**Brushless DC gear motor, 24 V: product brief**

**Who and why**
- Builders of small conveyors, gates and mobile robots need a compact drive to bolt on and forget. Brush changes now cause most of their service calls.

**Performance**
- 3.4 N m continuous at 100 rpm or more, in both directions.
- Starts 3.8 N m from any shaft position, with the driver limited to 5.5 A.
- Lost motion at the shaft: 1° at most.
- With the power off, the shaft can be turned through by hand.
- Shaft loads: 250 N sideways at the middle of the key, 80 N endways.
- 5,000 hours without opening.

**Room and mass**
- Fits a bay 70 mm square, its sides along the plate's axes, shaft on its centre line, with the leads turning out inside it.
- No more than 135 mm behind the mounting face.
- No more than 1.5 kg.

**Must fit**
- Machine plate: 35 mm pilot hole, right through; four M4 bolts on a 45 mm circle, at 45° to the plate's axes.
- Hubs: 12 mm bore, 4 x 4 x 20 mm key. The shaft ends 35 mm from the plate; the key's middle is at 22.5 mm.
- Customers' drivers: three motor phases, and three 5 V position signals 120 electrical degrees apart. Terminals are up to 250 mm from the motor.

**Surroundings**
- Indoors, 0 to 40 °C, dusty: IP40. Bolted to a metal frame.
- The shaft must arrive clean; its protection comes off by hand.

**Business**
- 1,500 a year.
- Factory cost: €120 at most. Tooling must pay back within two years.

**Who makes it**
- A small drive maker with CNC machining, gear cutting, winding and assembly. Its regular suppliers offer castings, forgings, extrusions, pressings, mouldings, sintered parts, sheet work, heat treatment, coatings, electronics and catalogue parts.

# The design

**1. Loads to design for**

I leave margin over the brief: 3.8 N m continuous, 4.3 N m at starting, 300 N sideways at the key's middle and 100 N endways. At 122 rpm, 3.8 N m is 49 W at the shaft.

**2. Ratio and gear layout**

- A motor on 24 V runs well near 3,000 rpm, so 16:1 gives about 187 rpm unloaded. At 64:1 the shaft would turn at 47 rpm, which is too slow.
- A worm gear may lock when pushed from the output, and the shaft must turn by hand.
- A spur train with a layshaft puts the whole load on one mesh. Two equal 4:1 pairs fit the bay only with wheels up to 18.6 mm in radius, even with the layshaft toward a corner. The last mesh then carries 4.3/0.0186 = 231 N, against 57 N at each mesh of a stage with three planets.
- One planetary stage of 16:1 fails too. With a 60 mm ring the sun is 4 mm and the planets 28 mm, but three planet centres are only 27.7 mm apart.
- So there are two planetary stages of 4:1, in line with the motor. Suns and planets have 18 teeth and the ring 54, all of module 0.7. Each ratio is 1 + 54/18 = 4.

**3. Teeth and planets**

- The second sun carries 4.3/4 = 1.08 N m, or 57 N at each of three meshes on a 6.3 mm radius. Over 8.8 mm of tooth the contact pressure is about 480 MPa. Uneven sharing raises it, so the suns and planets are hardened.
- The second sun and first carrier have no bearing. They float between the planets, which evens out the load.
- Each tooth is thinned by 0.04 mm and the ring's spaces are widened by as much, so each mesh has 0.08 mm of play.
- The planets turn on bought bushes and needle rollers pressed into single-plate carriers. A second plate would stiffen the pins but add parts and length. At 114 N a pin, up to 5 mm from the plate with end play, bending is 47 MPa, so one plate is enough.

**4. The ring is also the housing**

One 42CrMo4 ring serves both stages and forms the outer wall, 56 mm across and 30 mm long. A separate casing would add a part and another fit. Four M3 screws pass through its wall. At about 2 kN each, with friction of 0.15 on a 24.5 mm radius, the faces hold roughly 30 N m.

**5. Motor**

- The rotor must give 3.8/(16 x 0.81) = 0.29 N m, taking a gear efficiency of 81%.
- Six slots and four poles need only six coils, one a tooth. Each phase is two opposite coils in parallel.
- I estimate 0.077 N m an amp from 75 turns of 0.56 mm wire on a 32 mm stack. So 3.9 A gives 0.30 N m.
- The rotor is 22 mm across, with a 0.5 mm air gap at the middle of each pole. The magnets have the same radius on both faces, so the gap widens toward their edges, which lowers cogging.
- Core and magnets are 38 mm long. They reach past the stack to 2.5 mm from a board whose three Hall latches read the magnets' ends.

**6. Output shaft and its bearings**

- Two 6002 bearings sit in the flange, 10.3 mm between centres. With 300 N at a lever of 25.5 mm, the front one carries 300 x 35.8/10.3 = 1,040 N. At a rating of 5.6 kN that gives about 21,000 hours at 122 rpm.
- A wider spacing would lower this load but lengthen the flange.
- Both bearings share one straight bore, cut in one pass. A circlip between their outer rings takes end load in both directions.

**7. Housing material and process**

- Flange, adapter, tube and rear cap are aluminium. They total about 77 cm³, so steel would add 0.4 kg and break the mass limit.
- Flange, adapter and cap are turned from bar. Die castings would still need their seats turned, and at 1,500 a year the dies would struggle to pay back in two years.
- Spigots with 0.05 mm of play keep the pieces in line. The adapter carries the front motor bearing and is spigoted to the ring, so it centres the pinion.

**Making**

- Flange, adapter, cap: turn seat and spigot in one chucking, drill; tap flange and adapter.
- Tube: turn from tube, drill, paint with the bore masked.
- Ring: turn, broach right through, drill, blacken.
- Second sun and planets: turn, hob, case-harden, grind. Motor pinion: hob, broach its flatted bore, nitride.
- Carriers: turn, ream the pin holes in one set-up, broach the flatted hole.
- Shafts and core: turn; mill flats and keyway; grind seats.
- Stack: stamp and interlock 0.5 mm sheet. Magnets: press, sinter, grind. Coils: needle-wind and varnish. Board: etch, place, solder.
- Insulators and shaft cap: injection mould, with draft.
- Thrust and keyed washers: laser-cut from hard strip. The first keeps the second-stage planets off the first carrier; the other keeps the first-stage planets off the aluminium adapter.
- Bought: bearings, bushes, rollers, screws, circlips, shims, wave washer, key, grommet, cable tie.

**Assembly**

1. Fit insulators to the stack, wind and varnish the coils, stake and solder the wired board.
2. Bond the stator into the tube; fit the grommet and tie the leads inside it.
3. Bond core and magnets to the rotor shaft, balance, magnetise, press on the front bearing. Bond that into the adapter, then add the pinion.
4. Guide the stator over the rotor in a jig. Add rear bearing, wave washer, cap and three M3 x 65 tie screws.
5. Press rollers, second sun and output shaft into the carriers, and bushes into the planets.
6. Press the rear output bearing onto the shaft and add the spacer. Fit the bore circlip in the flange, slide the shaft in from behind, press on the front bearing, add shim and circlip. Stack ring, second planets, first carrier with its washer, first planets and keyed washer on it with grease.
7. Mesh the motor, fit the four gearbox screws, test, then add key and shaft cap.

**Check against the brief**

- 3.4 N m at 100 rpm: rated 3.8 N m at 122 rpm; to be tested in both directions.
- Starting 3.8 N m: about 4.2 N m estimated at 4.6 A from the worst position, and 4.6 N m on average; to be tested. At the brief's 5.5 A the shaft gets about 5.5 x 0.077 x 16 x 0.81 = 5.5 N m, above the 4.3 N m that the gears are sized for. Tooth pressure then rises to 480 x √(5.5/4.3) = 543 MPa and roller bending to 47 x 5.5/4.3 = 60 MPa. Both are low for hardened steel, which stands some 1,300 MPa in tooth contact and over 500 MPa in bending, so the driver can stay at 5.5 A; a stall at that current is to be tested.
- Lost motion: about 0.6° from tooth and bush play (0.11 mm on a 12.6 mm radius is 0.5°, plus a quarter of that from the first stage); to be tested.
- Turning by hand: nothing locks; the effort is to be tested.
- Shaft loads: shaft and bearings hold by calculation. Bending is about 24 MPa at the shaft's 12 mm step under 300 N, or 96 MPa with a notch factor of 4 for its sharp corner; 42CrMo4 stands at least 300 MPa reversed. 100 N endways puts 6 MPa on the shaft's circlip groove; the bearings are sized above. How far the shaft's tilt in them upsets the planets is to be tested.
- 5,000 hours: the output bearings pass by calculation; bushes, teeth and grease are to be tested. Wear of the first-stage bushes, at about 1.2 MPa and 0.38 m/s, must be worked out first.
- Bay: met. The body is 56 mm across in a 70 mm bay, and the grommet reaches 29.8 mm from the axis. It points at a corner of the bay, 49.5 mm out, where about 18 mm remain to turn a 3.6 mm bundle of leads.
- Length: met, 118.5 mm behind the face, of 135 mm allowed.
- Mass: met, about 1.3 kg added up from the pieces, under the 1.5 kg limit.
- Plate and hub: met, with a 35 mm pilot, four M4 threads on 45 mm at 45°, and a 12 mm shaft that ends at 35 mm, its 4 x 4 x 20 key centred at 22.5 mm. Driver: three phase leads and five signal leads reach about 290 mm beyond the tube, for terminals up to 250 mm away; the signals' timing is to be tested.
- IP40: missed at the leads. Sealed bearings and close spigots serve it, but the 3.6 mm bundle leaves up to 1.4 mm in the grommet's 5 mm bore, where a 1 mm wire must not enter. The bore must grip the leads or be filled; then to be tested.
- 0 to 40 °C: 20 to 23 W of heat (7 W in the cold winding, from 3.9² x 0.47 ohm, and up to 10 W in a hot one, 11 W in the gears, the rest in the iron and bearings) leaves through tube and flange. Continuous duty depends on the metal frame; to be tested.
- Shaft protection: a pull-off cap covers the 12 mm shaft end and the key; its grip is to be tested.
- Cost: not costed. Bar-turned housings, one ring for both stages, bought rollers and bushes, and equal tooth counts serve it. The pieces have yet to be priced against €120, and the stamping die, moulds and broaches against two years' payback.

Weak spots I accept: the close output bearings load the front one 3.5 times as hard as the shaft. Only 0.75 mm of flange remains outside the screw counterbores, and 0.45 mm at the chamfered rim. One more I don't accept, and it stays open: blue and green each appear on a phase lead and a signal lead, told apart only by thickness. A swap can put 24 V on a 5 V input, so the signal leads need other colours or marks.

design.py (build123d, millimetres) builds the pieces and their assembly, and ends with product, the parts list, where each made piece names the folder of its shop programs.

FILE: design.py
"""Planetary brushless DC gear motor: 56 mm, 24 V, two stages, 16 to 1. Each piece is built about z, with +z toward the output."""
import math

from build123d import *


# Housing
BODY_D = 56
FLANGE_L, RING_L, ADAPTER_L, TUBE_L, REAR_L = 16, 30, 7, 55, 8
PILOT_D, PILOT_H = 35, 2
EDGE = 0.3  # chamfer of turned edges
SEAM = 0.2  # chamfer where two housing pieces meet
SLIP, PRESS, SEAT = 0.05, 0.03, 0.004  # on the diameter: play of spigots, grip of the carriers, journals over size (k5)
BOND, HUB_PLAY = 0.02, 0.03  # play for retaining compound: round the outer rings (G7), in rotor core and pinion
RECESS_D, RECESS_H = 42, 2.1  # in both ends of the ring gear
SPIGOT_H = 2
TUBE_BORE, STATOR_SEAT, COIL_ROOM = 52, 53, 51.2  # the end turns reach into the adapter's hollow spigot
BOSS_D, BOSS_H, LEAD_ROOM = 25, 2.5, 40  # behind the rear bearing, and a recess for the leads before it

# Screws: ISO 4762 M3. Mounting face: four M4 on a circle of 45
MOUNT_CIRCLE, MOUNT_D, MOUNT_PITCH, MOUNT_THREAD, MOUNT_DRILLED, MOUNT_SINK = 45, 4, 0.7, 9, 12, 4.6  # depths
MOUNT_ANGLES = (45, 135, 225, 315)
SCREW_D, SCREW_PITCH, SCREW_HOLE, HEAD_D, HEAD_H, HEAD_AF, COUNTERBORE = 3, 0.5, 3.4, 5.5, 3, 2.5, 6
SCREW_CIRCLE = 48.5
FLUSH_ANGLES, FLUSH_SEAT, FLUSH_L = (90, 270), 3.3, 50  # length
DEEP_ANGLES, DEEP_SEAT, DEEP_L = (0, 180), 12, 40  # screws at the floor of the open counterbores
SCREW_ANGLES = sorted(FLUSH_ANGLES + DEEP_ANGLES)
TIE_CIRCLE, TIE_SEAT, TIE_L = 47, 4.3, 65

# Output: bearings 6002-2RS C3, circlips DIN 471 15 x 1 and DIN 472 32 x 1.2, shim DIN 988, keyed shaft 12 to DIN 6885
OUT_BORE, OUT_OD, OUT_W, OUT_INNER, OUT_SEAL_D, OUT_SEAL_T = 15, 32, 9, 20.4, 29, 0.6
OUT_FRONT = 1.5  # face of the front bearing, ahead of the mounting face
SHAFT_D, SHAFT_END, JOURNAL_END, SHAFT_CHAMFER = 12, 35, 9, 0.5
COLLAR_D, COLLAR_W, STUB_FLAT = 19, 0.7, 4.5
KEY_B, KEY_L, KEY_DEPTH, KEY_AT = 4, 20, 2.5, 22.5
KEYWAY_B = KEY_B - 0.02  # P9
KEY_ANGLE = 180
SHIM_BORE, SHIM_D, SHIM_T = 15.06, 21, 0.5  # the fitter picks the thickness that takes up the end play
CLIP_T, CLIP_GROOVE, CLIP_SLOT = 1, 14.3, 1.1
CLIP_B, CLIP_LUG, CLIP_WIDE, CLIP_GAP, CLIP_HOLE = 2.2, 3.6, 3.4, 3.3, 1.7
STOP_T, STOP_GROOVE, STOP_SLOT = 1.2, 33.7, 1.3  # bore circlip between the outer rings; a spacer as wide as its groove parts the inner rings
STOP_B, STOP_LUG, STOP_GAP, STOP_HOLE = 3.2, 5.4, 6.6, 2.5

# Shaft cap
CAP_L, CAP_WALL, CAP_R = 28.5, 1, 7.1
CAP_RIM_D, CAP_RIM_H, CAP_FLARE_H = 23.5, 1, 4.5
CAP_RIBS, CAP_RIB_H = 48, 0.25
RIDGE_W, RIDGE_TOP = 6.2, 8.6
CAP_BORE, GRIPS, GRIP_R, GRIP_L, GRIP_BITE = 12.2, 3, 0.6, 12, 0.25  # ribs inside the cap, drawn as moulded: the shaft spreads them
DRAFT = 1

# Gears: 20 degree involute, one ring for both stages
MODULE, SUN_Z, PLANET_Z, PLANETS, BACKLASH = 0.7, 18, 18, 3, 0.04  # backlash off each tooth
RING_Z = SUN_Z + 2 * PLANET_Z
RING_ADDENDUM = 0.8  # modules: inner teeth are short, to clear the planets' roots
STAGE = 1 + RING_Z / SUN_Z
PIN_CIRCLE = MODULE * (SUN_Z + PLANET_Z)
PLANET_ANGLES = [360 / PLANETS * i for i in range(PLANETS)]
TOOTH_CHAMFER = 0.5  # leads the teeth into mesh
PIN_D, PIN_HOLE, PIN_1_L, PIN_2_L = 4.99, 4.97, 9.8, 13.8  # needle rollers, pressed flush with the carriers; their lengths (h13) stray only under
BUSH_BORE, BUSH_D, BUSH_LEAD, BUSH_JOINT, BUSH_INSET = 5, 7, 0.6, 0.156, 0.5  # ISO 3547, with about 0.03 of play once fitted; sunk at both ends
PLANET_1_W, PLANET_2_W, CARRIER_1_W, CARRIER_2_W, CARRIER_D = 6, 9, 4, 5, 35
WASHER_BORE, WASHER_T, FLOAT = 14.2, 0.5, 0.1  # the thrust washer is centred by the second sun and turns with it; end float
KEYED_D, KEYED_BORE, LUGS, LUG_W, LUG_TIP = 36.4, 16, 6, 0.9, 19.3  # the washer on the adapter has lugs between the ring's teeth
PINION_W, PINION_BORE, PINION_FLAT, PINION_GAP = 7, 6, 2.5, 0.6  # the flat from the axis, the gap to the first carrier
SUN_W, SHANK_D, SHANK_FLAT = 9.5, 10, 4  # the second sun and its shank in the first carrier

# Motor: six slots, four poles, bearings 608-2RS C3
MOTOR_BORE, MOTOR_OD, MOTOR_W, MOTOR_INNER, MOTOR_BALL = 8, 22, 7, 12.5, 4
REAR_SEAT = MOTOR_OD + 0.015  # G6: the rear bearing slides under the wave washer
RELIEF_D, RELIEF_H = 17, 1  # clears the inner rings
WAVE_OD, WAVE_ID, WAVE_T, WAVE_H = 21.6, 17.8, 0.3, 1.2  # 2.06 high when free
ROTOR_SHAFT_D, ROTOR_COLLAR, CORE_D, ROTOR_D, AIR_GAP = 11, 12.5, 17, 22, 0.5
POLES, MAGNET_W, GLUE = 4, 11.9, 0.05  # the tiles all but meet at their feet, and so space each other
MAGNET_R = CORE_D / 2 + GLUE  # of both faces: the air gap widens toward a pole's edges, which keeps cogging low
MAGNET_T = ROTOR_D / 2 - MAGNET_R
CORE_L, HALL_GAP = 38, 2.5  # core and magnets reach past the stack, to this far from the Hall board
SLOTS, STACK_L, TOOTH_W, SLOT_MOUTH = 6, 32, 6.5, 2.4
SHOE, YOKE, SLOT_R = 12.5, 20.5, 22.5  # from the axis to a tooth's two ends, and to a slot's round bottom
TOOTH_ANGLES = [15 + 360 / SLOTS * i for i in range(SLOTS)]
TIE_ANGLES, POST_ANGLES = TOOTH_ANGLES[::2], TOOTH_ANGLES[1::2]
LINING = 0.3  # room for the epoxy coat in the slots
INSULATOR_D, INSULATOR_T, GUARD_W, CROWN = 51, 1, 10, 0.7  # the wire bends over edges of radius CROWN
TURNS, WIRE_D, PATHS = 75, 0.56, 2  # seven layers; a phase is two opposite coils in parallel
COIL_BUILD, LANE, TAIL_AT, TAIL_SPAN = 4.9, 1.8, 19.5, 4  # height of the end turns; the lane between two coils is the needle's
POST_CIRCLE, POST_D, POST_H, PEG_D, PEG_HOLE, PEG_L, STAKE_D, STAKE_H = 45, 3.4, 6.7, 1.8, 2, 2, 3, 0.9
BOARD_D, BOARD_BORE, BOARD_T, TAIL_HOLE = 50, 13, 1.6, 0.9
NOTCH_AT, NOTCH_W, BOARD_FLAT = 12.5, 10, 22.5  # a notch for the leads and a flat that clears the grommet
GROMMET_HOLE, GROMMET_BORE, GROMMET_D, GROMMET_LIP = 8, 5, 12, 1.8
LEAD_ANGLE, LEAD_AT = 225, 9  # from the tube's rear end
LEAD_L, BUNDLE_D = 300, 3.6  # free length
STRAP_W, STRAP_T, STRAP_HEAD = 2.5, 1, (4.7, 5, 3.6)  # a cable tie round the leads stops against the grommet and takes a pull on them
PAD_CIRCLE, PHASE_ANGLE, SIGNAL_ANGLE = 29, 165, 285  # where the leads are soldered
PHASE_PITCH, PHASE_HOLE, SIGNAL_PITCH, SIGNAL_HOLE = 3, 1.2, 1.8, 0.7
PHASE_AMPS = 3.2  # rms at the rated 0.3 N m: blocks of 3.9 A, at 0.077 N m an amp
PHASES = {"U": "yellow", "V": "green", "W": "blue"}
SIGNALS = {"+5V": "red", "GND": "black", "HALL_A": "blue", "HALL_B": "green", "HALL_C": "white"}

# Stations along the axis, from the mounting face to the rear face of each piece
X_FLANGE = -FLANGE_L
X_RING = X_FLANGE - RING_L
X_ADAPTER = X_RING - ADAPTER_L
X_TUBE = X_ADAPTER - TUBE_L
X_REAR = X_TUBE - REAR_L
X_OUT_BEARINGS = (OUT_FRONT - OUT_W, OUT_FRONT - 2 * OUT_W - STOP_SLOT)
X_COLLAR = X_OUT_BEARINGS[1] - COLLAR_W
X_CARRIER_2 = X_COLLAR - CARRIER_2_W
X_PLANET_2 = X_CARRIER_2 - FLOAT - PLANET_2_W
X_WASHER = X_RING + SPIGOT_H
X_PLANET_1 = X_WASHER + WASHER_T + FLOAT
X_CARRIER_1 = X_PLANET_1 + PLANET_1_W + FLOAT
X_PINION = X_CARRIER_1 - PINION_GAP - PINION_W
X_MOTOR_BEARINGS = (X_ADAPTER, X_TUBE - MOTOR_W)
X_STACK = X_ADAPTER - 1 - COIL_BUILD - INSULATOR_T - STACK_L
X_BOARD = X_STACK - POST_H - BOARD_T
X_CORE = X_STACK - POST_H + HALL_GAP
X_LEADS = X_TUBE + LEAD_AT
STRAP_AT = math.sqrt((TUBE_BORE / 2 - GROMMET_LIP) ** 2 - (STRAP_HEAD[1] / 2) ** 2)  # where the tie's head meets the grommet
X_CAP = SHAFT_END + CAP_WALL - CAP_L
ROTOR_STEPS = [x - X_MOTOR_BEARINGS[1] for x in (X_CORE + CORE_L, X_MOTOR_BEARINGS[0], X_PINION, X_PINION + PINION_W)]  # from the shaft's rear end

ALUMINIUM, ALLOY, NITRIDED, CASED = "aluminium 6061-T6", "alloy steel 42CrMo4", "nitriding steel 31CrMoV9", "case-hardening steel 16MnCr5"
UP = (Align.CENTER, Align.CENTER, Align.MIN)
OUTWARD = (Align.MIN, Align.CENTER)


def polar(r, angle):
    return r * math.cos(math.radians(angle)), r * math.sin(math.radians(angle))


def around(circle, angles, z=0):
    """Places on a circle, each with its x pointing outward."""
    return [Rot(0, 0, a) * Pos(circle / 2, 0, z) for a in angles]


def disc(d, z0, z1, mode=Mode.ADD):
    with Locations((0, 0, z0)):
        Cylinder(d / 2, z1 - z0, align=UP, mode=mode)


def rims(builder, *places):
    """The round edges at each (diameter, z)."""
    circles = builder.edges().filter_by(GeomType.CIRCLE)
    return [e for e in circles for d, z in places if abs(2 * e.radius - d) < 0.001 and (e.arc_center - Vector(0, 0, z)).length < 0.001]


def gear_outline(teeth, addendum=1, dedendum=1.25, thinner=BACKLASH, turn=0):
    """Involute teeth; the first stands at the angle turn."""
    pitch, pressure = MODULE * teeth / 2, math.radians(20)
    base, root, tip = pitch * math.cos(pressure), pitch - dedendum * MODULE, pitch + addendum * MODULE
    involute = lambda a: math.tan(a) - a
    half = lambda r: math.degrees((math.pi * MODULE / 2 - thinner) / (2 * pitch) + involute(pressure) - involute(math.acos(base / r)))
    foot, step = max(base, root), 360 / teeth
    radii = [foot + (tip - foot) * i / 4 for i in range(5)]
    with BuildSketch() as outline:
        with BuildLine():
            for a in (turn + step * i for i in range(teeth)):
                for side in (-1, 1):
                    Spline([polar(r, a + side * half(r)) for r in radii])
                    if root < foot:
                        Line(polar(root, a + side * half(foot)), polar(foot, a + side * half(foot)))
                CenterArc((0, 0), tip, a - half(tip), 2 * half(tip))
                CenterArc((0, 0), root, a + half(foot), step - 2 * half(foot))
        make_face()
    return outline.sketch


def spur_gear(teeth, width, *leading):
    """The teeth are chamfered at each z in leading."""
    tips, outline = MODULE * (teeth + 2), gear_outline(teeth, addendum=1.1)
    with BuildPart() as gear:
        disc(tips, 0, width)
        chamfer(rims(gear, *[(tips, z) for z in leading]), TOOTH_CHAMFER)
        extrude(outline, width, dir=(0, 0, 1), mode=Mode.INTERSECT)
    return gear.part


def ring_hole():
    return gear_outline(RING_Z, 1.25, RING_ADDENDUM, -BACKLASH, 180 / RING_Z)


def flatted_hole(d, flat):
    with BuildSketch() as hole:
        Circle(d / 2)
        with Locations((flat, 0)):
            Rectangle(d, d, align=OUTWARD, mode=Mode.SUBTRACT)
    return hole.sketch


def pinion_hole():
    return flatted_hole(PINION_BORE, PINION_FLAT)


def shank_hole():
    return flatted_hole(SHANK_D, SHANK_FLAT)


def stub_hole():
    return Rot(0, 0, KEY_ANGLE) * flatted_hole(SHAFT_D, STUB_FLAT)


def make_output_flange():
    """z = 0 is the mounting face; one bore takes both bearings."""
    back, seat = X_FLANGE - SPIGOT_H, OUT_OD + BOND
    with BuildPart() as flange:
        disc(BODY_D, X_FLANGE, 0)
        disc(PILOT_D, 0, PILOT_H)
        disc(RECESS_D - SLIP, back, X_FLANGE)
        disc(seat, back, PILOT_H, Mode.SUBTRACT)
        disc(STOP_GROOVE, X_OUT_BEARINGS[0] - STOP_SLOT, X_OUT_BEARINGS[0], Mode.SUBTRACT)
        chamfer(rims(flange, (BODY_D, 0), (PILOT_D, PILOT_H), (seat, PILOT_H), (seat, back), (RECESS_D - SLIP, back)), EDGE)
        chamfer(rims(flange, (BODY_D, X_FLANGE)), SEAM)
        for angles, depth in ((FLUSH_ANGLES, FLUSH_SEAT), (DEEP_ANGLES, DEEP_SEAT)):
            with Locations(around(SCREW_CIRCLE, angles)):
                CounterBoreHole(SCREW_HOLE / 2, COUNTERBORE / 2, depth)
        with Locations(around(MOUNT_CIRCLE, MOUNT_ANGLES)):
            Hole((MOUNT_D - MOUNT_PITCH) / 2, MOUNT_DRILLED)
            CounterSinkHole(MOUNT_D / 2, MOUNT_SINK / 2, MOUNT_THREAD, 90)
    return flange.part


def make_ring_gear():
    with BuildPart() as ring:
        disc(BODY_D, 0, RING_L)
        disc(RECESS_D, 0, RECESS_H, Mode.SUBTRACT)
        disc(RECESS_D, RING_L - RECESS_H, RING_L, Mode.SUBTRACT)
        chamfer(rims(ring, *[(d, z) for d in (BODY_D, RECESS_D) for z in (0, RING_L)]), SEAM)
        extrude(ring_hole(), RING_L, dir=(0, 0, 1), mode=Mode.SUBTRACT)
        with Locations(around(SCREW_CIRCLE, SCREW_ANGLES)):
            Hole(SCREW_HOLE / 2)
    return ring.part


def make_adapter():
    front = ADAPTER_L + SPIGOT_H
    with BuildPart() as adapter:
        disc(BODY_D, 0, ADAPTER_L)
        disc(RECESS_D - SLIP, ADAPTER_L, front)
        disc(STATOR_SEAT - SLIP, -SPIGOT_H, 0)
        disc(RELIEF_D, -SPIGOT_H, front, Mode.SUBTRACT)
        disc(COIL_ROOM, -SPIGOT_H, 0, Mode.SUBTRACT)
        disc(MOTOR_OD + BOND, 0, MOTOR_W, Mode.SUBTRACT)
        chamfer(rims(adapter, (RECESS_D - SLIP, front), (STATOR_SEAT - SLIP, -SPIGOT_H), (MOTOR_OD + BOND, 0)), EDGE)
        chamfer(rims(adapter, (BODY_D, 0), (BODY_D, ADAPTER_L)), SEAM)
        with Locations(around(SCREW_CIRCLE, SCREW_ANGLES) + around(TIE_CIRCLE, TIE_ANGLES)):
            Hole(SCREW_D / 2)
    return adapter.part


def make_motor_tube():
    with BuildPart() as tube:
        disc(BODY_D, 0, TUBE_L)
        disc(TUBE_BORE, 0, TUBE_L, Mode.SUBTRACT)
        disc(STATOR_SEAT, X_STACK - X_TUBE, TUBE_L, Mode.SUBTRACT)
        chamfer(rims(tube, (BODY_D, 0), (BODY_D, TUBE_L), (TUBE_BORE, 0), (STATOR_SEAT, TUBE_L)), SEAM)
        with BuildSketch(Plane.YZ):
            with Locations((0, LEAD_AT)):
                Circle(GROMMET_HOLE / 2)
        extrude(amount=BODY_D, mode=Mode.SUBTRACT)
    return tube.part


def make_rear_cap():
    front = REAR_L + SPIGOT_H
    floor = REAR_L - MOTOR_W - WAVE_H
    with BuildPart() as cap:
        disc(BODY_D, 0, REAR_L)
        disc(TUBE_BORE - SLIP, REAR_L, front)
        disc(BOSS_D, -BOSS_H, 0)
        disc(LEAD_ROOM, REAR_L, front, Mode.SUBTRACT)
        disc(REAR_SEAT, floor, REAR_L, Mode.SUBTRACT)
        disc(RELIEF_D, floor - RELIEF_H, floor, Mode.SUBTRACT)
        chamfer(rims(cap, (BODY_D, 0), (BOSS_D, -BOSS_H), (TUBE_BORE - SLIP, front), (LEAD_ROOM, front), (REAR_SEAT, REAR_L)), EDGE)
        chamfer(rims(cap, (BODY_D, REAR_L)), SEAM)
        with Locations(around(TIE_CIRCLE, TIE_ANGLES)):
            Hole(SCREW_HOLE / 2)
            Cylinder(COUNTERBORE / 2, TIE_SEAT, align=UP, mode=Mode.SUBTRACT)
    return cap.part


def make_output_shaft():
    """z = 0 is level with the mounting face; the keyway looks along +x."""
    journal, groove = OUT_BORE + SEAT, OUT_FRONT + SHIM_T + CLIP_T
    with BuildPart() as shaft:
        disc(SHAFT_D + PRESS, X_CARRIER_2, X_COLLAR)
        chamfer(rims(shaft, (SHAFT_D + PRESS, X_CARRIER_2)), EDGE)
        split(bisect_by=Plane.YZ.offset(STUB_FLAT), keep=Keep.BOTTOM)
        disc(COLLAR_D, X_COLLAR, X_OUT_BEARINGS[1])
        disc(journal, X_OUT_BEARINGS[1], groove - CLIP_SLOT)
        disc(CLIP_GROOVE, groove - CLIP_SLOT, groove)
        disc(journal, groove, JOURNAL_END)
        disc(SHAFT_D, JOURNAL_END, SHAFT_END)
        chamfer(rims(shaft, (journal, JOURNAL_END), (SHAFT_D, SHAFT_END)), SHAFT_CHAMFER)
        with BuildSketch(Plane.YZ.offset(SHAFT_D / 2 - KEY_DEPTH)):
            with Locations((0, KEY_AT)):
                SlotOverall(KEY_L, KEYWAY_B, rotation=90)
        extrude(amount=KEY_B, mode=Mode.SUBTRACT)
    return shaft.part


def carrier(width, hole):
    with BuildPart() as plate:
        disc(CARRIER_D, 0, width)
        chamfer(rims(plate, (CARRIER_D, 0), (CARRIER_D, width)), EDGE)
        extrude(hole, width, dir=(0, 0, 1), mode=Mode.SUBTRACT)
        with Locations(around(PIN_CIRCLE, PLANET_ANGLES)):
            Hole(PIN_HOLE / 2)
    return plate.part


def make_first_carrier():
    return carrier(CARRIER_1_W, shank_hole())


def make_output_carrier():
    return carrier(CARRIER_2_W, stub_hole())


def planet(width):
    teeth = spur_gear(PLANET_Z, width, 0, width)
    with BuildPart() as gear:
        add(teeth)
        Hole(BUSH_D / 2)
        chamfer(rims(gear, (BUSH_D, 0), (BUSH_D, width)), EDGE)
    return gear.part


def make_first_planet():
    return planet(PLANET_1_W)


def make_second_planet():
    return planet(PLANET_2_W)


def make_motor_pinion():
    teeth = spur_gear(SUN_Z, PINION_W, PINION_W)
    with BuildPart() as pinion:
        add(teeth)
        extrude(pinion_hole(), PINION_W, dir=(0, 0, 1), mode=Mode.SUBTRACT)
    return pinion.part


def make_second_sun():
    teeth = spur_gear(SUN_Z, SUN_W, SUN_W)
    with BuildPart() as sun:
        disc(SHANK_D + PRESS, 0, CARRIER_1_W)
        chamfer(rims(sun, (SHANK_D + PRESS, 0)), EDGE)
        split(bisect_by=Plane.YZ.offset(SHANK_FLAT), keep=Keep.BOTTOM)
        add(Pos(0, 0, CARRIER_1_W) * teeth)
    return sun.part


def flat_ring(bore, d, width):
    with BuildPart() as ring:
        disc(d, 0, width)
        Hole(bore / 2)
    return ring.part


def make_thrust_washer():
    return flat_ring(WASHER_BORE, CARRIER_D, WASHER_T)


def make_keyed_washer():
    with BuildPart() as washer:
        with BuildSketch():
            Circle(KEYED_D / 2)
            Circle(KEYED_BORE / 2, mode=Mode.SUBTRACT)
            with PolarLocations(KEYED_D / 2, LUGS, 180 / RING_Z):
                SlotOverall(2 * LUG_TIP - KEYED_D, LUG_W)
        extrude(amount=WASHER_T)
    return washer.part


def make_rotor_shaft():
    collar, shoulder, nose, end = ROTOR_STEPS
    journal, middle, seat = MOTOR_BORE + SEAT, ROTOR_SHAFT_D - HUB_PLAY, PINION_BORE - HUB_PLAY
    with BuildPart() as shaft:
        disc(journal, 0, nose)
        disc(middle, MOTOR_W, collar)
        disc(ROTOR_COLLAR, collar, shoulder)
        disc(seat, nose, end)
        chamfer(rims(shaft, (journal, 0), (middle, MOTOR_W), (ROTOR_COLLAR, shoulder), (journal, nose), (seat, end)), EDGE)
        with BuildSketch(Plane.XY.offset(nose)):
            with Locations((PINION_FLAT - HUB_PLAY / 2, 0)):
                Rectangle(PINION_BORE, PINION_BORE, align=OUTWARD)
        extrude(amount=PINION_W, mode=Mode.SUBTRACT)
    return shaft.part


def make_rotor_core():
    with BuildPart() as core:
        disc(CORE_D, 0, CORE_L)
        Hole(ROTOR_SHAFT_D / 2)
        chamfer(rims(core, (CORE_D, CORE_L), (ROTOR_SHAFT_D, CORE_L)), EDGE)
    return core.part


def make_magnet(stock=0):
    """A tile with parallel sides; its grain and its field lie parallel to x, not radial."""
    with BuildPart() as magnet:
        with BuildSketch():
            with Locations((MAGNET_T, 0)):
                Circle(MAGNET_R + stock)
            Rectangle(ROTOR_D, MAGNET_W, align=OUTWARD, mode=Mode.INTERSECT)
            Circle(MAGNET_R - stock, mode=Mode.SUBTRACT)
        extrude(amount=CORE_L)
    return magnet.part


def lamination(d, bore, lining):
    """Yoke, teeth and shoes, with lining added round the slots, and notches for the tie screws."""
    first_slot = TOOTH_ANGLES[0] + 180 / SLOTS
    with BuildSketch() as room:
        RegularPolygon(YOKE - lining, SLOTS, major_radius=False, rotation=first_slot)
        Circle(SLOT_R - lining, mode=Mode.INTERSECT)
    with BuildSketch() as sheet:
        Circle(d / 2)
        add(room.sketch, mode=Mode.SUBTRACT)
        RegularPolygon(SHOE + lining, SLOTS, major_radius=False, rotation=first_slot)
        with Locations(around(SHOE + YOKE, TOOTH_ANGLES)):
            Rectangle(YOKE - SHOE + 1, TOOTH_W + 2 * lining)
        Circle(bore / 2, mode=Mode.SUBTRACT)
        with PolarLocations(SHOE, SLOTS, first_slot):
            Rectangle(YOKE - SHOE, SLOT_MOUTH, mode=Mode.SUBTRACT)
        add(tie_notches(SCREW_HOLE), mode=Mode.SUBTRACT)
    return sheet.sketch


def tie_notches(width):
    with BuildSketch() as notches:
        with Locations(around(BODY_D, TIE_ANGLES)):
            SlotCenterToCenter(BODY_D - TIE_CIRCLE, width)
    return notches.sketch


def make_stator_stack():
    outline = lamination(STATOR_SEAT - GLUE, ROTOR_D + 2 * AIR_GAP, 0)
    with BuildPart() as stack:
        with BuildSketch() as sheet:
            add(outline)
            fillet(sheet.vertices(), LINING)
        extrude(amount=STACK_L)
        with Locations(around(POST_CIRCLE, POST_ANGLES)):
            Hole(PEG_HOLE / 2)
    return stack.part


def make_front_insulator():
    """Lies on the stack at z = 0, located by three pegs; two guards on each tooth keep the end turns in."""
    outline = lamination(INSULATOR_D, ROTOR_D + 3 * AIR_GAP, LINING)
    with BuildPart() as insulator:
        extrude(outline, INSULATOR_T, dir=(0, 0, 1))
        flanks = insulator.edges().group_by(Axis.Z)[-1].filter_by(lambda e: abs(e.length - (YOKE - SHOE - 2 * LINING)) < 0.001)
        fillet(flanks, CROWN)
        with BuildSketch(Plane.XY.offset(INSULATOR_T)):
            for circle in (2 * (SHOE + LINING) - INSULATOR_T, 2 * (YOKE - LINING) + INSULATOR_T):
                with Locations(around(circle, TOOTH_ANGLES)):
                    Rectangle(INSULATOR_T, GUARD_W)
        extrude(amount=COIL_BUILD, taper=DRAFT)
        with Locations(around(POST_CIRCLE, POST_ANGLES, -PEG_L)):
            Cylinder(PEG_D / 2, PEG_L, align=UP)
    return insulator.part


def make_rear_insulator(staked=True):
    """The front one with three posts, whose studs are staked over the board."""
    plain = make_front_insulator()
    with BuildPart() as insulator:
        add(plain)
        with BuildSketch(Plane.XY.offset(POST_H)):
            with Locations(around(POST_CIRCLE, POST_ANGLES)):
                Circle(POST_D / 2)
        extrude(amount=INSULATOR_T - POST_H, taper=-DRAFT)
        with Locations(around(POST_CIRCLE, POST_ANGLES, POST_H)):
            Cylinder(PEG_D / 2, BOARD_T, align=UP)
        head = STAKE_D if staked else PEG_D
        with Locations(around(POST_CIRCLE, POST_ANGLES, POST_H + BOARD_T)):
            Cylinder(head / 2, STAKE_H * (STAKE_D / head) ** 2, align=UP)
    return insulator.part


def make_coil():
    """The room of the turns about x, the tooth's axis. Both ends go through the board; they rise from the top layer"""
    tooth, eye = TOOTH_W + 2 * LINING, STACK_L + 2 * INSULATOR_T
    far, wide = polar(BODY_D, 180 / SLOTS)
    with BuildPart() as coil:
        with BuildSketch(Plane.YZ.offset(SHOE + LINING)):
            RectangleRounded(3 * tooth, eye + 2 * COIL_BUILD, tooth)
            RectangleRounded(tooth, eye, CROWN, mode=Mode.SUBTRACT)
        extrude(amount=YOKE - SHOE - 2 * LINING)
        with BuildSketch():
            Polygon((LANE, 0), (LANE + far, -wide), (LANE + far, wide), align=None)
            Circle(SLOT_R - LINING, mode=Mode.INTERSECT)
        extrude(amount=eye, both=True, mode=Mode.INTERSECT)
        with BuildSketch(Plane.XY.offset(-eye / 2 - COIL_BUILD)):
            with Locations((TAIL_AT, -TAIL_SPAN / 2), (TAIL_AT, TAIL_SPAN / 2)):
                Circle(WIRE_D / 2)
        extrude(amount=INSULATOR_T + COIL_BUILD - POST_H - BOARD_T - 0.5)
    return coil.part


def board_outline():
    notches = tie_notches(SCREW_D + 1)
    with BuildSketch() as outline:
        Circle(BOARD_D / 2)
        Circle(BOARD_BORE / 2, mode=Mode.SUBTRACT)
        add(notches, mode=Mode.SUBTRACT)
        with Locations(around(POST_CIRCLE, POST_ANGLES)):
            Circle(PEG_HOLE / 2, mode=Mode.SUBTRACT)
        with Locations(around(BOARD_D, [LEAD_ANGLE])):
            SlotOverall(BOARD_D - 2 * NOTCH_AT, NOTCH_W, mode=Mode.SUBTRACT)
        with Locations(around(2 * BOARD_FLAT, [LEAD_ANGLE])):
            Rectangle(BOARD_D, BOARD_D, align=OUTWARD, mode=Mode.SUBTRACT)
    return outline.sketch


def make_hall_board():
    outline = board_outline()
    with BuildPart() as board:
        extrude(outline, BOARD_T, dir=(0, 0, 1))
        with Locations(around(2 * TAIL_AT, TOOTH_ANGLES)), GridLocations(0, TAIL_SPAN, 1, 2):
            Hole(TAIL_HOLE / 2)
        for leads, angle, pitch, hole in ((PHASES, PHASE_ANGLE, PHASE_PITCH, PHASE_HOLE), (SIGNALS, SIGNAL_ANGLE, SIGNAL_PITCH, SIGNAL_HOLE)):
            with Locations(around(PAD_CIRCLE, [angle])), GridLocations(pitch, 0, len(leads), 1):
                Hole(hole / 2)
    return board.part


def ribbed(r):
    step = 360 / CAP_RIBS
    with BuildSketch() as section:
        with BuildLine():
            for i in range(CAP_RIBS):
                ThreePointArc(polar(r, step * i), polar(r + CAP_RIB_H, step * (i + 0.5)), polar(r, step * (i + 1)))
        make_face()
    return section.face()


def make_shaft_cap():
    """Open at z = 0; the ridge over the key looks along +x."""
    lean, roof = math.tan(math.radians(DRAFT)), CAP_L - CAP_WALL
    foot = CAP_R + lean * (CAP_L - CAP_FLARE_H)
    throat = CAP_BORE / 2 + lean * (roof - CAP_FLARE_H)
    sections = [Pos(0, 0, CAP_FLARE_H) * ribbed(foot), Pos(0, 0, CAP_L) * ribbed(CAP_R)]
    with BuildPart() as cap:
        loft(sections, ruled=True)
        with BuildSketch(Plane.XZ) as flare:
            Polygon((0, 0), (CAP_RIM_D / 2, 0), (CAP_RIM_D / 2 - lean, CAP_RIM_H), (foot + CAP_RIB_H + 0.1, CAP_FLARE_H), (0, CAP_FLARE_H), align=None)
            fillet(flare.vertices().sort_by(Axis.X)[-2], CAP_WALL)
        revolve(axis=Axis.Z)
        with BuildSketch(Plane.XY.offset(CAP_L)):
            RectangleRounded(RIDGE_TOP, RIDGE_W, 0.6, align=OUTWARD)
        extrude(amount=CAP_RIM_H - CAP_L, taper=-0.6 * DRAFT)
        with BuildSketch(Plane.XZ) as room:
            Polygon((0, 0), (CAP_RIM_D / 2 - CAP_WALL, 0), (throat, CAP_FLARE_H - 0.3), (CAP_BORE / 2, roof), (0, roof), align=None)
            fillet(room.vertices().group_by(Axis.Y)[-1].sort_by(Axis.X)[-1], EDGE)
        revolve(axis=Axis.Z, mode=Mode.SUBTRACT)
        with BuildSketch(Plane.XY.offset(roof)):
            Rectangle(RIDGE_TOP - CAP_WALL, KEY_B + 0.1, align=OUTWARD)
        extrude(amount=-roof, taper=-0.6 * DRAFT, mode=Mode.SUBTRACT)
        with BuildSketch(Plane.XY.offset(roof)):
            with PolarLocations(SHAFT_D / 2 - GRIP_BITE + GRIP_R, GRIPS, 180):
                Circle(GRIP_R)
        extrude(amount=-GRIP_L, taper=0.6 * DRAFT)
    return cap.part


# Bought parts
def make_screw(length):
    with BuildPart() as screw:
        disc(HEAD_D, 0, HEAD_H)
        disc(SCREW_D, -length, 0)
        chamfer(rims(screw, (HEAD_D, HEAD_H), (SCREW_D, -length)), EDGE)
        with BuildSketch(Plane.XY.offset(HEAD_H)):
            RegularPolygon(HEAD_AF / 2, 6, major_radius=False)
        extrude(amount=-0.55 * HEAD_H, mode=Mode.SUBTRACT)
    return screw.part


def make_output_outer_ring():
    """A recess at each side takes a seal. Ring, balls and cage are one solid"""
    with BuildPart() as ring:
        disc(OUT_OD, 0, OUT_W)
        chamfer(rims(ring, (OUT_OD, 0), (OUT_OD, OUT_W)), EDGE)
        Hole(OUT_INNER / 2 + 0.05)
        for z in (0, OUT_W - OUT_SEAL_T):
            disc(OUT_SEAL_D, z, z + OUT_SEAL_T, Mode.SUBTRACT)
    return ring.part


def make_motor_outer_ring():
    """Ring, seals and the row of balls are one solid"""
    with BuildPart() as ring:
        disc(MOTOR_OD, 0, MOTOR_W)
        Hole(MOTOR_INNER / 2 + 0.05)
        with Locations((0, 0, MOTOR_W / 2)):
            Torus((MOTOR_BORE + MOTOR_OD) / 4, MOTOR_BALL / 2)
    return ring.part


def make_motor_inner_ring():
    with BuildPart() as ring:
        disc(MOTOR_INNER, 0, MOTOR_W)
        Hole(MOTOR_BORE / 2)
        with Locations((0, 0, MOTOR_W / 2)):
            Torus((MOTOR_BORE + MOTOR_OD) / 4, MOTOR_BALL / 2 + 0.02, mode=Mode.SUBTRACT)
    return ring.part


def make_pin(length):
    with BuildPart() as pin:
        disc(PIN_D, 0, length)
        chamfer(pin.edges().filter_by(GeomType.CIRCLE), EDGE)
    return pin.part


def make_bush(width):
    """For a planet of that width."""
    ends = (0, width - 2 * BUSH_INSET)
    with BuildPart() as bush:
        disc(BUSH_D, *ends)
        chamfer(bush.edges().filter_by(GeomType.CIRCLE), BUSH_LEAD, BUSH_LEAD * math.tan(math.radians(20)), reference=bush.faces().filter_by(GeomType.CYLINDER)[0])
        Hole(BUSH_BORE / 2)
        chamfer(rims(bush, *[(BUSH_BORE, z) for z in ends]), SEAM)
        with Locations((0, -BUSH_D / 2)):
            Box(BUSH_JOINT, BUSH_D, 2 * width, mode=Mode.SUBTRACT)
    return bush.part


def make_key():
    with BuildPart() as key:
        with BuildSketch():
            SlotOverall(KEY_L, KEY_B)
        extrude(amount=KEY_B)
        chamfer(key.faces().filter_by(Axis.Z).edges(), SEAM)
    return key.part


def make_circlip():
    inner, across = CLIP_GROOVE / 2, (CLIP_GAP + CLIP_WIDE) / 2
    down = math.sqrt((inner + CLIP_LUG - CLIP_HOLE) ** 2 - across**2)
    with BuildPart() as clip:
        with BuildSketch():
            with Locations((0, 0.2 * CLIP_B)):
                Circle(inner + 0.8 * CLIP_B)
            with Locations((-across, -0.6 * inner), (across, -0.6 * inner)):
                Rectangle(CLIP_WIDE, inner + CLIP_LUG, align=(Align.CENTER, Align.MAX))
            Circle(inner + CLIP_LUG, mode=Mode.INTERSECT)
            Circle(inner, mode=Mode.SUBTRACT)
            Rectangle(CLIP_GAP, inner + 2 * CLIP_LUG, align=(Align.CENTER, Align.MAX), mode=Mode.SUBTRACT)
            with Locations((-across, -down), (across, -down)):
                Circle(CLIP_HOLE / 2, mode=Mode.SUBTRACT)
        extrude(amount=CLIP_T)
    return clip.part


def make_bore_circlip():
    outer = STOP_GROOVE / 2
    eyes = outer - STOP_LUG / 2
    turn = math.degrees(math.asin((STOP_GAP / 2 + STOP_HOLE) / eyes))
    with BuildPart() as clip:
        with BuildSketch():
            Circle(outer)
            with Locations((0.2 * STOP_B, 0)):
                Circle(outer - 0.8 * STOP_B, mode=Mode.SUBTRACT)
            with Locations(around(2 * outer, (-turn, turn))):
                SlotOverall(2 * STOP_LUG, STOP_LUG)
            Circle(outer, mode=Mode.INTERSECT)
            Rectangle(STOP_GROOVE, STOP_GAP, align=OUTWARD, mode=Mode.SUBTRACT)
            with Locations(around(2 * eyes, (-turn, turn))):
                Circle(STOP_HOLE / 2, mode=Mode.SUBTRACT)
        extrude(amount=STOP_T)
    return clip.part


def make_wave_washer():
    rise = (WAVE_H - WAVE_T) / 2
    waves = [Edge.make_spline([(*polar(d / 2, a), rise + polar(rise, 3 * a)[0]) for a in range(0, 360, 10)], periodic=True) for d in (WAVE_ID, WAVE_OD)]
    with BuildPart() as washer:
        extrude(Face.make_surface_from_curves(*waves), WAVE_T, dir=(0, 0, 1))
    return washer.part


def make_grommet():
    """As it sits, bent to the tube's wall; its bore lies along +x."""
    wall = Pos(0, 0, -LEAD_AT) * flat_ring(TUBE_BORE, BODY_D, 2 * LEAD_AT)
    with BuildPart() as grommet:
        disc(BODY_D + 2 * GROMMET_LIP, -LEAD_AT, LEAD_AT)
        Hole(TUBE_BORE / 2 - GROMMET_LIP)
        with BuildSketch(Plane.YZ):
            Circle(GROMMET_D / 2)
            Circle(GROMMET_BORE / 2, mode=Mode.SUBTRACT)
        extrude(amount=BODY_D, mode=Mode.INTERSECT)
        fillet(grommet.edges().filter_by(GeomType.LINE, reverse=True), 0.4 * GROMMET_LIP)
        with BuildPart(mode=Mode.SUBTRACT):
            add(wall)
            Cylinder(GROMMET_HOLE / 2, 2 * BODY_D, rotation=(0, 90, 0), mode=Mode.SUBTRACT)
    return grommet.part


def make_cable_tie():
    """Closed round a bundle along x, with its tail cut off; the head ends at x = 0."""
    with BuildPart() as tie:
        with BuildSketch(Plane.YZ.offset(-STRAP_HEAD[0] / 2)):
            Circle(BUNDLE_D / 2 + STRAP_T)
            Circle(BUNDLE_D / 2, mode=Mode.SUBTRACT)
        extrude(amount=STRAP_W / 2, both=True)
        with Locations((0, 0, -(BUNDLE_D + STRAP_T) / 2)):
            Box(*STRAP_HEAD, align=(Align.MAX, Align.CENTER, Align.MAX))
    return tie.part


def at(x, angle=0, circle=0):
    """A place at station x, turned about the motor's axis and moved out to a circle."""
    return Location(Plane((x, 0, BODY_D / 2), x_dir=(0, 1, 0), z_dir=(1, 0, 0))) * Rot(0, 0, angle) * Pos(circle / 2, 0)


def point(x, angle=0, circle=0):
    return list(at(x, angle, circle).position)


def copies(name, count):
    return [f"{name}-{i + 1}" for i in range(count)]

if __name__ == "__main__":
    flip, mesh = Rot(180, 0, 0), Rot(0, 0, 180 / PLANET_Z)
    coil, magnet, planet_1, planet_2 = make_coil(), make_magnet(), make_first_planet(), make_second_planet()
    pin_1, pin_2, bush_1, bush_2 = make_pin(PIN_1_L), make_pin(PIN_2_L), make_bush(PLANET_1_W), make_bush(PLANET_2_W)
    out_outer, out_inner = make_output_outer_ring(), flat_ring(OUT_BORE, OUT_INNER, OUT_W)
    seal = flat_ring(OUT_INNER + 0.1, OUT_SEAL_D, OUT_SEAL_T - SEAM)
    motor_outer, motor_inner = make_motor_outer_ring(), make_motor_inner_ring()
    assembly = Compound(children=[
        at(0) * make_output_flange(),  # Output flange-1
        at(X_RING) * make_ring_gear(),  # Ring gear-1
        at(X_ADAPTER) * make_adapter(),  # Adapter-1
        at(X_TUBE, LEAD_ANGLE) * make_motor_tube(),  # Motor tube-1
        at(X_REAR) * make_rear_cap(),  # Rear cap-1
        *[at(-FLUSH_SEAT, a, SCREW_CIRCLE) * make_screw(FLUSH_L) for a in FLUSH_ANGLES],  # Long gearbox screw
        *[at(-DEEP_SEAT, a, SCREW_CIRCLE) * make_screw(DEEP_L) for a in DEEP_ANGLES],  # Short gearbox screw
        *[at(X_REAR + TIE_SEAT, a, TIE_CIRCLE) * flip * make_screw(TIE_L) for a in TIE_ANGLES],  # Tie screw
        at(X_STACK) * make_stator_stack(),  # Stator stack-1
        at(X_STACK + STACK_L) * make_front_insulator(),  # Front insulator-1
        at(X_STACK, 2 * TOOTH_ANGLES[0]) * flip * make_rear_insulator(),  # Rear insulator-1
        *[at(X_STACK + STACK_L / 2, a) * coil for a in TOOTH_ANGLES],  # Coil
        at(X_BOARD) * make_hall_board(),  # Hall board-1
        at(X_LEADS, LEAD_ANGLE) * make_grommet(),  # Grommet-1
        at(X_LEADS, LEAD_ANGLE, 2 * STRAP_AT) * make_cable_tie(),  # Cable tie-1
        at(X_MOTOR_BEARINGS[1]) * make_rotor_shaft(),  # Rotor shaft-1
        at(X_CORE) * make_rotor_core(),  # Rotor core-1
        *[at(X_CORE, 360 / POLES * i) * magnet for i in range(POLES)],  # Magnet
        *[at(x) * motor_outer for x in X_MOTOR_BEARINGS],  # Motor bearing outer
        *[at(x) * motor_inner for x in X_MOTOR_BEARINGS],  # Motor bearing inner
        at(X_MOTOR_BEARINGS[1] - WAVE_H) * make_wave_washer(),  # Wave washer-1
        at(X_PINION) * make_motor_pinion(),  # Motor pinion-1
        at(X_WASHER) * make_keyed_washer(),  # Keyed washer-1
        at(X_CARRIER_1 + CARRIER_1_W) * make_thrust_washer(),  # Thrust washer-1
        *[at(X_PLANET_1, a, PIN_CIRCLE) * mesh * planet_1 for a in PLANET_ANGLES],  # First planet
        *[at(X_PLANET_1 + BUSH_INSET, a, PIN_CIRCLE) * bush_1 for a in PLANET_ANGLES],  # First bush
        *[at(X_CARRIER_1 + CARRIER_1_W - PIN_1_L, a, PIN_CIRCLE) * pin_1 for a in PLANET_ANGLES],  # First pin
        at(X_CARRIER_1) * make_first_carrier(),  # First carrier-1
        at(X_CARRIER_1) * make_second_sun(),  # Second sun-1
        *[at(X_PLANET_2, a, PIN_CIRCLE) * mesh * planet_2 for a in PLANET_ANGLES],  # Second planet
        *[at(X_PLANET_2 + BUSH_INSET, a, PIN_CIRCLE) * bush_2 for a in PLANET_ANGLES],  # Second bush
        *[at(X_COLLAR - PIN_2_L, a, PIN_CIRCLE) * pin_2 for a in PLANET_ANGLES],  # Second pin
        at(X_CARRIER_2) * make_output_carrier(),  # Output carrier-1
        at(0, KEY_ANGLE) * make_output_shaft(),  # Output shaft-1
        *[at(x) * out_outer for x in X_OUT_BEARINGS],  # Output bearing outer
        *[at(x) * out_inner for x in X_OUT_BEARINGS],  # Output bearing inner
        *[at(x + z) * seal for x in X_OUT_BEARINGS for z in (SEAM, OUT_W - OUT_SEAL_T)],  # Output bearing seal
        at(X_OUT_BEARINGS[0] - STOP_T) * make_bore_circlip(),  # Bore circlip-1
        at(X_OUT_BEARINGS[0] - STOP_SLOT) * flat_ring(SHIM_BORE, SHIM_D, STOP_SLOT),  # Bearing spacer-1
        at(OUT_FRONT) * flat_ring(SHIM_BORE, SHIM_D, SHIM_T),  # Shim-1
        at(OUT_FRONT + SHIM_T, 45) * make_circlip(),  # Circlip-1
        at(KEY_AT, KEY_ANGLE, SHAFT_D - 2 * KEY_DEPTH) * Rot(0, 90, 0) * make_key(),  # Key-1
        at(X_CAP, KEY_ANGLE) * make_shaft_cap(),  # Shaft cap-1
    ])

    FRONT, BACK, RADIAL = [1, 0, 0], [-1, 0, 0], [0, *polar(1, LEAD_ANGLE)]
    MADE = {
        "Output flange": (ALUMINIUM, "aluminium"), "Ring gear": (ALLOY, "blackened steel"), "Adapter": (ALUMINIUM, "aluminium"),
        "Motor tube": (ALUMINIUM, "black paint"), "Rear cap": (ALUMINIUM, "aluminium"),
        "Stator stack": ("electrical steel M400-50A", "steel"), "Front insulator": ("PA6-GF30", "white plastic"),
        "Rear insulator": ("PA6-GF30", "white plastic"), "Coil": ("copper winding", "copper"), "Hall board": ("FR4", "green plastic"),
        "Rotor shaft": (ALLOY, "steel"), "Rotor core": ("free-cutting steel 11SMnPb30", "steel"), "Magnet": ("magnet NdFeB", "nickel"),
        "Motor pinion": (NITRIDED, "steel"), "Second sun": (CASED, "steel"), "First planet": (CASED, "steel"), "Second planet": (CASED, "steel"),
        "First carrier": (ALLOY, "steel"), "Output carrier": (ALLOY, "steel"), "Thrust washer": ("spring steel", "steel"),
        "Keyed washer": ("spring steel", "steel"), "Output shaft": (ALLOY, "steel"), "Shaft cap": ("LDPE", "#ff9646 plastic"),
    }
    pieces = {name: {"folder": name.lower().replace(" ", "_"), "material": material, "finish": finish} for name, (material, finish) in MADE.items()}
    pieces["Rear insulator"]["set"] = True
    pieces["Shaft cap"]["flexible"] = True
    coils, magnets = copies("Coil", SLOTS), copies("Magnet", POLES)
    pins_1, pins_2 = copies("First pin", PLANETS), copies("Second pin", PLANETS)
    gearbox_screws = copies("Long gearbox screw", len(FLUSH_ANGLES)) + copies("Short gearbox screw", len(DEEP_ANGLES))
    tie_screws = copies("Tie screw", len(TIE_ANGLES))
    # each planet: copy, carrier, its sun's joint and copy, place
    planets = [(f"{name}-{i + 1}", body, drive, sun, point(x, a, PIN_CIRCLE)) for name, body, drive, sun, x in (
        ("First planet", "first stage", "motor", "Motor pinion-1", X_PLANET_1),
        ("Second planet", "output", "first stage", "Second sun-1", X_PLANET_2)) for i, a in enumerate(PLANET_ANGLES)]
    bushes = {copy: copy.replace("planet", "bush") for copy, *_ in planets}
    put = lambda way, travel, *names: {"put": list(names), "from": way, "travel": travel}
    motor_bearing = lambda n: (f"Motor bearing outer-{n}", f"Motor bearing inner-{n}")
    out_bearing = lambda n: (f"Output bearing outer-{n}", f"Output bearing inner-{n}", f"Output bearing seal-{2 * n - 1}", f"Output bearing seal-{2 * n}")

    product = {
        "name": "Planetary brushless DC gear motor, 56 mm, 24 V, 16:1",
        "yearly": 1500,
        "pieces": {
            **pieces,
            "Long gearbox screw": {"bought": f"ISO4762 M3x{FLUSH_L}", "finish": "blackened steel"},
            "Short gearbox screw": {"bought": f"ISO4762 M3x{DEEP_L}", "finish": "blackened steel"},
            "Tie screw": {"bought": f"ISO4762 M3x{TIE_L}", "finish": "blackened steel"},
            "Motor bearing outer": {"bought": "sealed ball bearing 608-2RS C3", "material": "bearing steel", "finish": "bright steel", "grams": 8},
            "Motor bearing inner": {"bought": "sealed ball bearing 608-2RS C3", "material": "bearing steel", "finish": "bright steel", "grams": 4},
            "Output bearing outer": {"bought": "sealed ball bearing 6002-2RS C3", "material": "bearing steel", "finish": "bright steel", "grams": 20},
            "Output bearing inner": {"bought": "sealed ball bearing 6002-2RS C3", "material": "bearing steel", "finish": "bright steel", "grams": 9},
            "Output bearing seal": {"bought": "sealed ball bearing 6002-2RS C3", "material": "rubber NBR", "finish": "black rubber", "grams": 0.5},
            "First pin": {"bought": f"needle roller NRB 5 x {PIN_1_L} G2, gauge -8/-10, DIN 5402", "material": "bearing steel 100Cr6, hardened, 60 HRC", "finish": "ground steel", "grams": 1.5},
            "Second pin": {"bought": f"needle roller NRB 5 x {PIN_2_L} G2, gauge -8/-10, DIN 5402", "material": "bearing steel 100Cr6, hardened, 60 HRC", "finish": "ground steel", "grams": 2.1},
            "First bush": {"bought": "wrapped composite bush 5 x 7 x 5", "material": "mild steel strip with sintered bronze and PTFE lining", "finish": "tin-plated steel", "grams": 0.7},
            "Second bush": {"bought": "wrapped composite bush 5 x 7 x 8", "material": "mild steel strip with sintered bronze and PTFE lining", "finish": "tin-plated steel", "grams": 1.1},
            "Key": {"bought": "parallel key DIN6885 A 4 x 4 x 20, steel C45", "material": "steel C45", "finish": "bright steel", "grams": 2.4},
            "Circlip": {"bought": "shaft circlip DIN 471 15 x 1, groove 14.3 x 1.1", "material": "spring steel", "finish": "blackened spring steel", "grams": 0.7, "flexible": True},
            "Bore circlip": {"bought": "bore circlip DIN 472 32 x 1.2, groove 33.7 x 1.3", "material": "spring steel", "finish": "blackened spring steel", "grams": 2.3, "flexible": True},
            "Shim": {"bought": "shim ring 15 x 21 x 0.5, steel, DIN 988", "material": "steel strip, cold rolled", "finish": "blackened steel", "grams": 0.7},
            "Bearing spacer": {"bought": "shim ring 15 x 21 x 1.3, steel, DIN 988", "material": "steel strip, cold rolled", "finish": "steel", "grams": 1.7},
            "Wave washer": {"bought": "wave spring washer for bearing 608, 21.6 x 17.8 x 0.3, 30 N", "material": "spring steel", "finish": "bright steel", "grams": 0.3, "flexible": True},
            "Cable tie": {"bought": "cable tie 2.5 x 100, heat-stabilised nylon, 105 C, 80 N", "material": "pa66", "finish": "natural white nylon", "grams": 0.1},
            "Grommet": {"bought": "rubber grommet for an 8 mm hole, 8 x 5, 2 mm panel", "material": "rubber EPDM", "finish": "black rubber", "grams": 0.5, "flexible": True},
        },
        "bodies": {  # thrust washer, spacer and shim are captive, but free to turn on their own
            "housing": ["Output flange-1"],
            "rotor": ["Rotor shaft-1", "Rotor core-1", "Motor pinion-1", *magnets, *copies("Motor bearing inner", 2)],
            "first stage": ["First carrier-1", "Second sun-1", "Thrust washer-1", *pins_1],
            "output": ["Output shaft-1", "Output carrier-1", "Bearing spacer-1", "Shim-1", "Circlip-1", "Key-1", *pins_2, *copies("Output bearing inner", 2)],
            "cap": ["Shaft cap-1"],
            **{copy.lower(): [copy, bush] for copy, bush in bushes.items()},
        },
        "joins": [
            ["Stator stack-1", "Motor tube-1", "glue"],
            ["Rear insulator-1", "Hall board-1", "stake"],
            *[[c, f"{end} insulator-1", "glue"] for c in coils for end in ("Front", "Rear")],  # held by the winding's tension and varnish
            *[[f"{end} insulator-1", "Stator stack-1", "glue"] for end in ("Front", "Rear")],  # held by the winding's tension and varnish
            *[[c, "Hall board-1", "solder"] for c in coils],
            ["Rotor core-1", "Rotor shaft-1", "glue"],  # retaining compound, against the collar
            ["Motor pinion-1", "Rotor shaft-1", "glue"],  # retaining compound; the flat drives it
            *[[m, "Rotor core-1", "glue"] for m in magnets],
            *[[ring, "Rotor shaft-1", "press"] for ring in copies("Motor bearing inner", 2)],
            ["Motor bearing outer-1", "Adapter-1", "glue"],  # retaining compound
            *[[bush, copy, "press"] for copy, bush in bushes.items()],
            ["Second sun-1", "First carrier-1", "press"],
            *[[p, "First carrier-1", "press"] for p in pins_1],
            *[[p, "Output carrier-1", "press"] for p in pins_2],
            ["Output carrier-1", "Output shaft-1", "press"],
            *[[ring, "Output shaft-1", "press"] for ring in copies("Output bearing inner", 2)],
            *[[ring, "Output flange-1", "glue"] for ring in copies("Output bearing outer", 2)],  # retaining compound; the bore circlip takes end loads
            *[[screw, "Adapter-1", "glue"] for screw in gearbox_screws + tie_screws],  # medium threadlocker, which a key undoes
            ["Key-1", "Output shaft-1", "press"],
        ],
        "joints": [
            {"name": "motor", "type": "hinge", "on": "housing", "moves": "rotor", "at": point(X_ADAPTER), "axis": FRONT},
            {"name": "first stage", "type": "hinge", "on": "housing", "moves": "first stage", "at": point(X_CARRIER_1), "axis": FRONT},  # no bearing: it floats on the planets
            {"name": "output", "type": "hinge", "on": "housing", "moves": "output", "at": point(0), "axis": FRONT},
            {"name": "cap", "type": "slide", "on": "output", "moves": "cap", "at": point(SHAFT_END), "axis": FRONT, "range": [0, SHAFT_END],
             "loose": True, "holds_by": ["Shaft cap-1", "Output shaft-1"]},
            *[{"name": copy.lower(), "type": "hinge", "on": body, "moves": copy.lower(), "at": place, "axis": FRONT} for copy, body, _, _, place in planets],
        ],
        "couples": [
            {"follows": "first stage", "drive": "motor", "ratio": 1 / STAGE, "between": ["First planet-1", "Motor pinion-1"], "planet": True},
            {"follows": "output", "drive": "first stage", "ratio": 1 / STAGE, "between": ["Second planet-1", "Second sun-1"], "planet": True},
            *[{"follows": copy.lower(), "drive": drive, "ratio": (1 / STAGE - 1) * SUN_Z / PLANET_Z, "between": [copy, sun], "planet": True} for copy, _, drive, sun, _ in planets],
        ],
        "order": [
            {"put": ["Adapter-1"]},
            {"group": "rotor", "steps": [  # balanced and magnetised before its bearing goes on
                {"put": ["Rotor shaft-1"]}, put(BACK, 60, "Rotor core-1"),
                *[put([0, *polar(1, 360 / POLES * i)], 10, m) for i, m in enumerate(magnets)], put(FRONT, 20, *motor_bearing(1))]},
            put(BACK, 25, "@rotor"),
            put(FRONT, 15, "Motor pinion-1"),
            {"group": "wired board", "steps": [{"put": ["Hall board-1"]}]},
            {"group": "stator", "steps": [
                {"put": ["Stator stack-1"]}, put(FRONT, 10, "Front insulator-1"), put(BACK, 10, "Rear insulator-1"),
                {"put": coils, "in_place": "wound"}, put(BACK, 15, "@wired board"), put(BACK, 50, "Motor tube-1"), put(RADIAL, 15, "Grommet-1"),
                {"put": ["Cable tie-1"], "in_place": "tied"}]},
            put(BACK, 70, "@stator"),
            put(BACK, 15, *motor_bearing(2)),
            put(BACK, 10, "Wave washer-1"),
            put(BACK, 20, "Rear cap-1"),
            put(BACK, 70, *tie_screws),
            {"group": "first carrier", "steps": [{"put": ["First carrier-1"]}, put(BACK, 10, *pins_1), put(FRONT, 10, "Second sun-1"), put(FRONT, 15, "Thrust washer-1")]},
            {"group": "output carrier", "steps": [
                {"put": ["Output carrier-1"]}, put(BACK, 10, *pins_2), put(FRONT, 10, "Output shaft-1"), put(FRONT, 60, *out_bearing(2)), put(FRONT, 50, "Bearing spacer-1")]},
            *[{"group": f"bushed {copy}", "steps": [{"put": [copy]}, put(FRONT, 10, bush)]} for copy, bush in bushes.items()],
            {"group": "gearbox", "steps": [
                {"put": ["Output flange-1"]}, put(BACK, 15, "Bore circlip-1"), put(BACK, 60, "@output carrier"), put(FRONT, 50, *out_bearing(1)),
                put(FRONT, 40, "Shim-1"), put(FRONT, 40, "Circlip-1"), put(BACK, 25, "Ring gear-1"),
                *[put(BACK, 30, f"@bushed {copy}") for copy in copies("Second planet", PLANETS)], put(BACK, 30, "@first carrier"),
                *[put(BACK, 15, f"@bushed {copy}") for copy in copies("First planet", PLANETS)], put(BACK, 10, "Keyed washer-1")]},
            put(FRONT, 25, "@gearbox"),
            put(FRONT, 60, *gearbox_screws),
            put([0, *polar(1, KEY_ANGLE)], 10, "Key-1"),
            put(FRONT, 35, "Shaft cap-1"),
        ],
        "harnesses": [{
            "name": "Leads", "after": "Hall board-1",
            "ends": {"phases": {"board": "Hall board-1", "ref": "J1", "out": BACK}, "sensors": {"board": "Hall board-1", "ref": "J2", "out": BACK},
                     "driver": {"by": "open", "at": [X_LEADS - 280, -102, 12], "out": [1, 0.25, 0], "row": [0, 1, 0], "pitch": 2, "after": "Grommet-1"}},
            "holds": {"tie": {"by": "Cable tie-1", "at": point(X_LEADS, LEAD_ANGLE, 2 * STRAP_AT - STRAP_HEAD[0]), "along": RADIAL, "after": "Cable tie-1"}},
            "runs": [["phases", 25, point(X_BOARD - 4, LEAD_ANGLE - 25, PAD_CIRCLE), "tie"], ["sensors", 25, point(X_BOARD - 4, LEAD_ANGLE + 25, PAD_CIRCLE), "tie"],
                     ["tie", LEAD_L, point(X_LEADS, LEAD_ANGLE, BODY_D), [X_LEADS - 15, -32, 4], [X_LEADS - 80, -52, 8], "driver"]],
            "wires": [*[[net, f"phases.{i}", f"driver.{i}", f"AWG20 PTFE {colour}", PHASE_AMPS] for i, (net, colour) in enumerate(PHASES.items(), 1)],
                      *[[net, f"sensors.{i}", f"driver.{i + 3}", f"AWG26 PTFE {colour}", 0.02] for i, (net, colour) in enumerate(SIGNALS.items(), 1)]],
        }],
        "show": [{"move": {"cap": SHAFT_END}, "seconds": 1}, {"move": {"motor": 360 * STAGE**2}, "seconds": 5, "steady": True}],
        "fills": [{"in": "Ring gear-1", "of": "lithium grease", "litres": 0.004}],
        "stands": False,
        "mounted": ["Output flange-1"],
        "spec": {
            "volts": 24, "watts": 60, "ip": 40,  # 60 W at the rotor, at 1,950 rpm, for about 70 W from a driver that limits the current to 4.6 A
            "grams": 1300, "size": [X_CAP + CAP_L - X_REAR + BOSS_H, BODY_D, BODY_D],
            "mates": [["Output shaft-1", "keyed shaft 12"], ["Output flange-1", "PCD 45"], ["Output flange-1", "M4"]],
            "work": [{"drive": "motor", "by": "motor", "out": "output", "travel": 360 / STAGE**2, "newtons": 3800, "rated": 300}],
            "loads": [{"joint": "output", "newton_metres": 4.3}, {"on": "Output shaft-1", "newtons": 300, "way": [0, 0, -1], "at": point(KEY_AT)}],
        },
    }
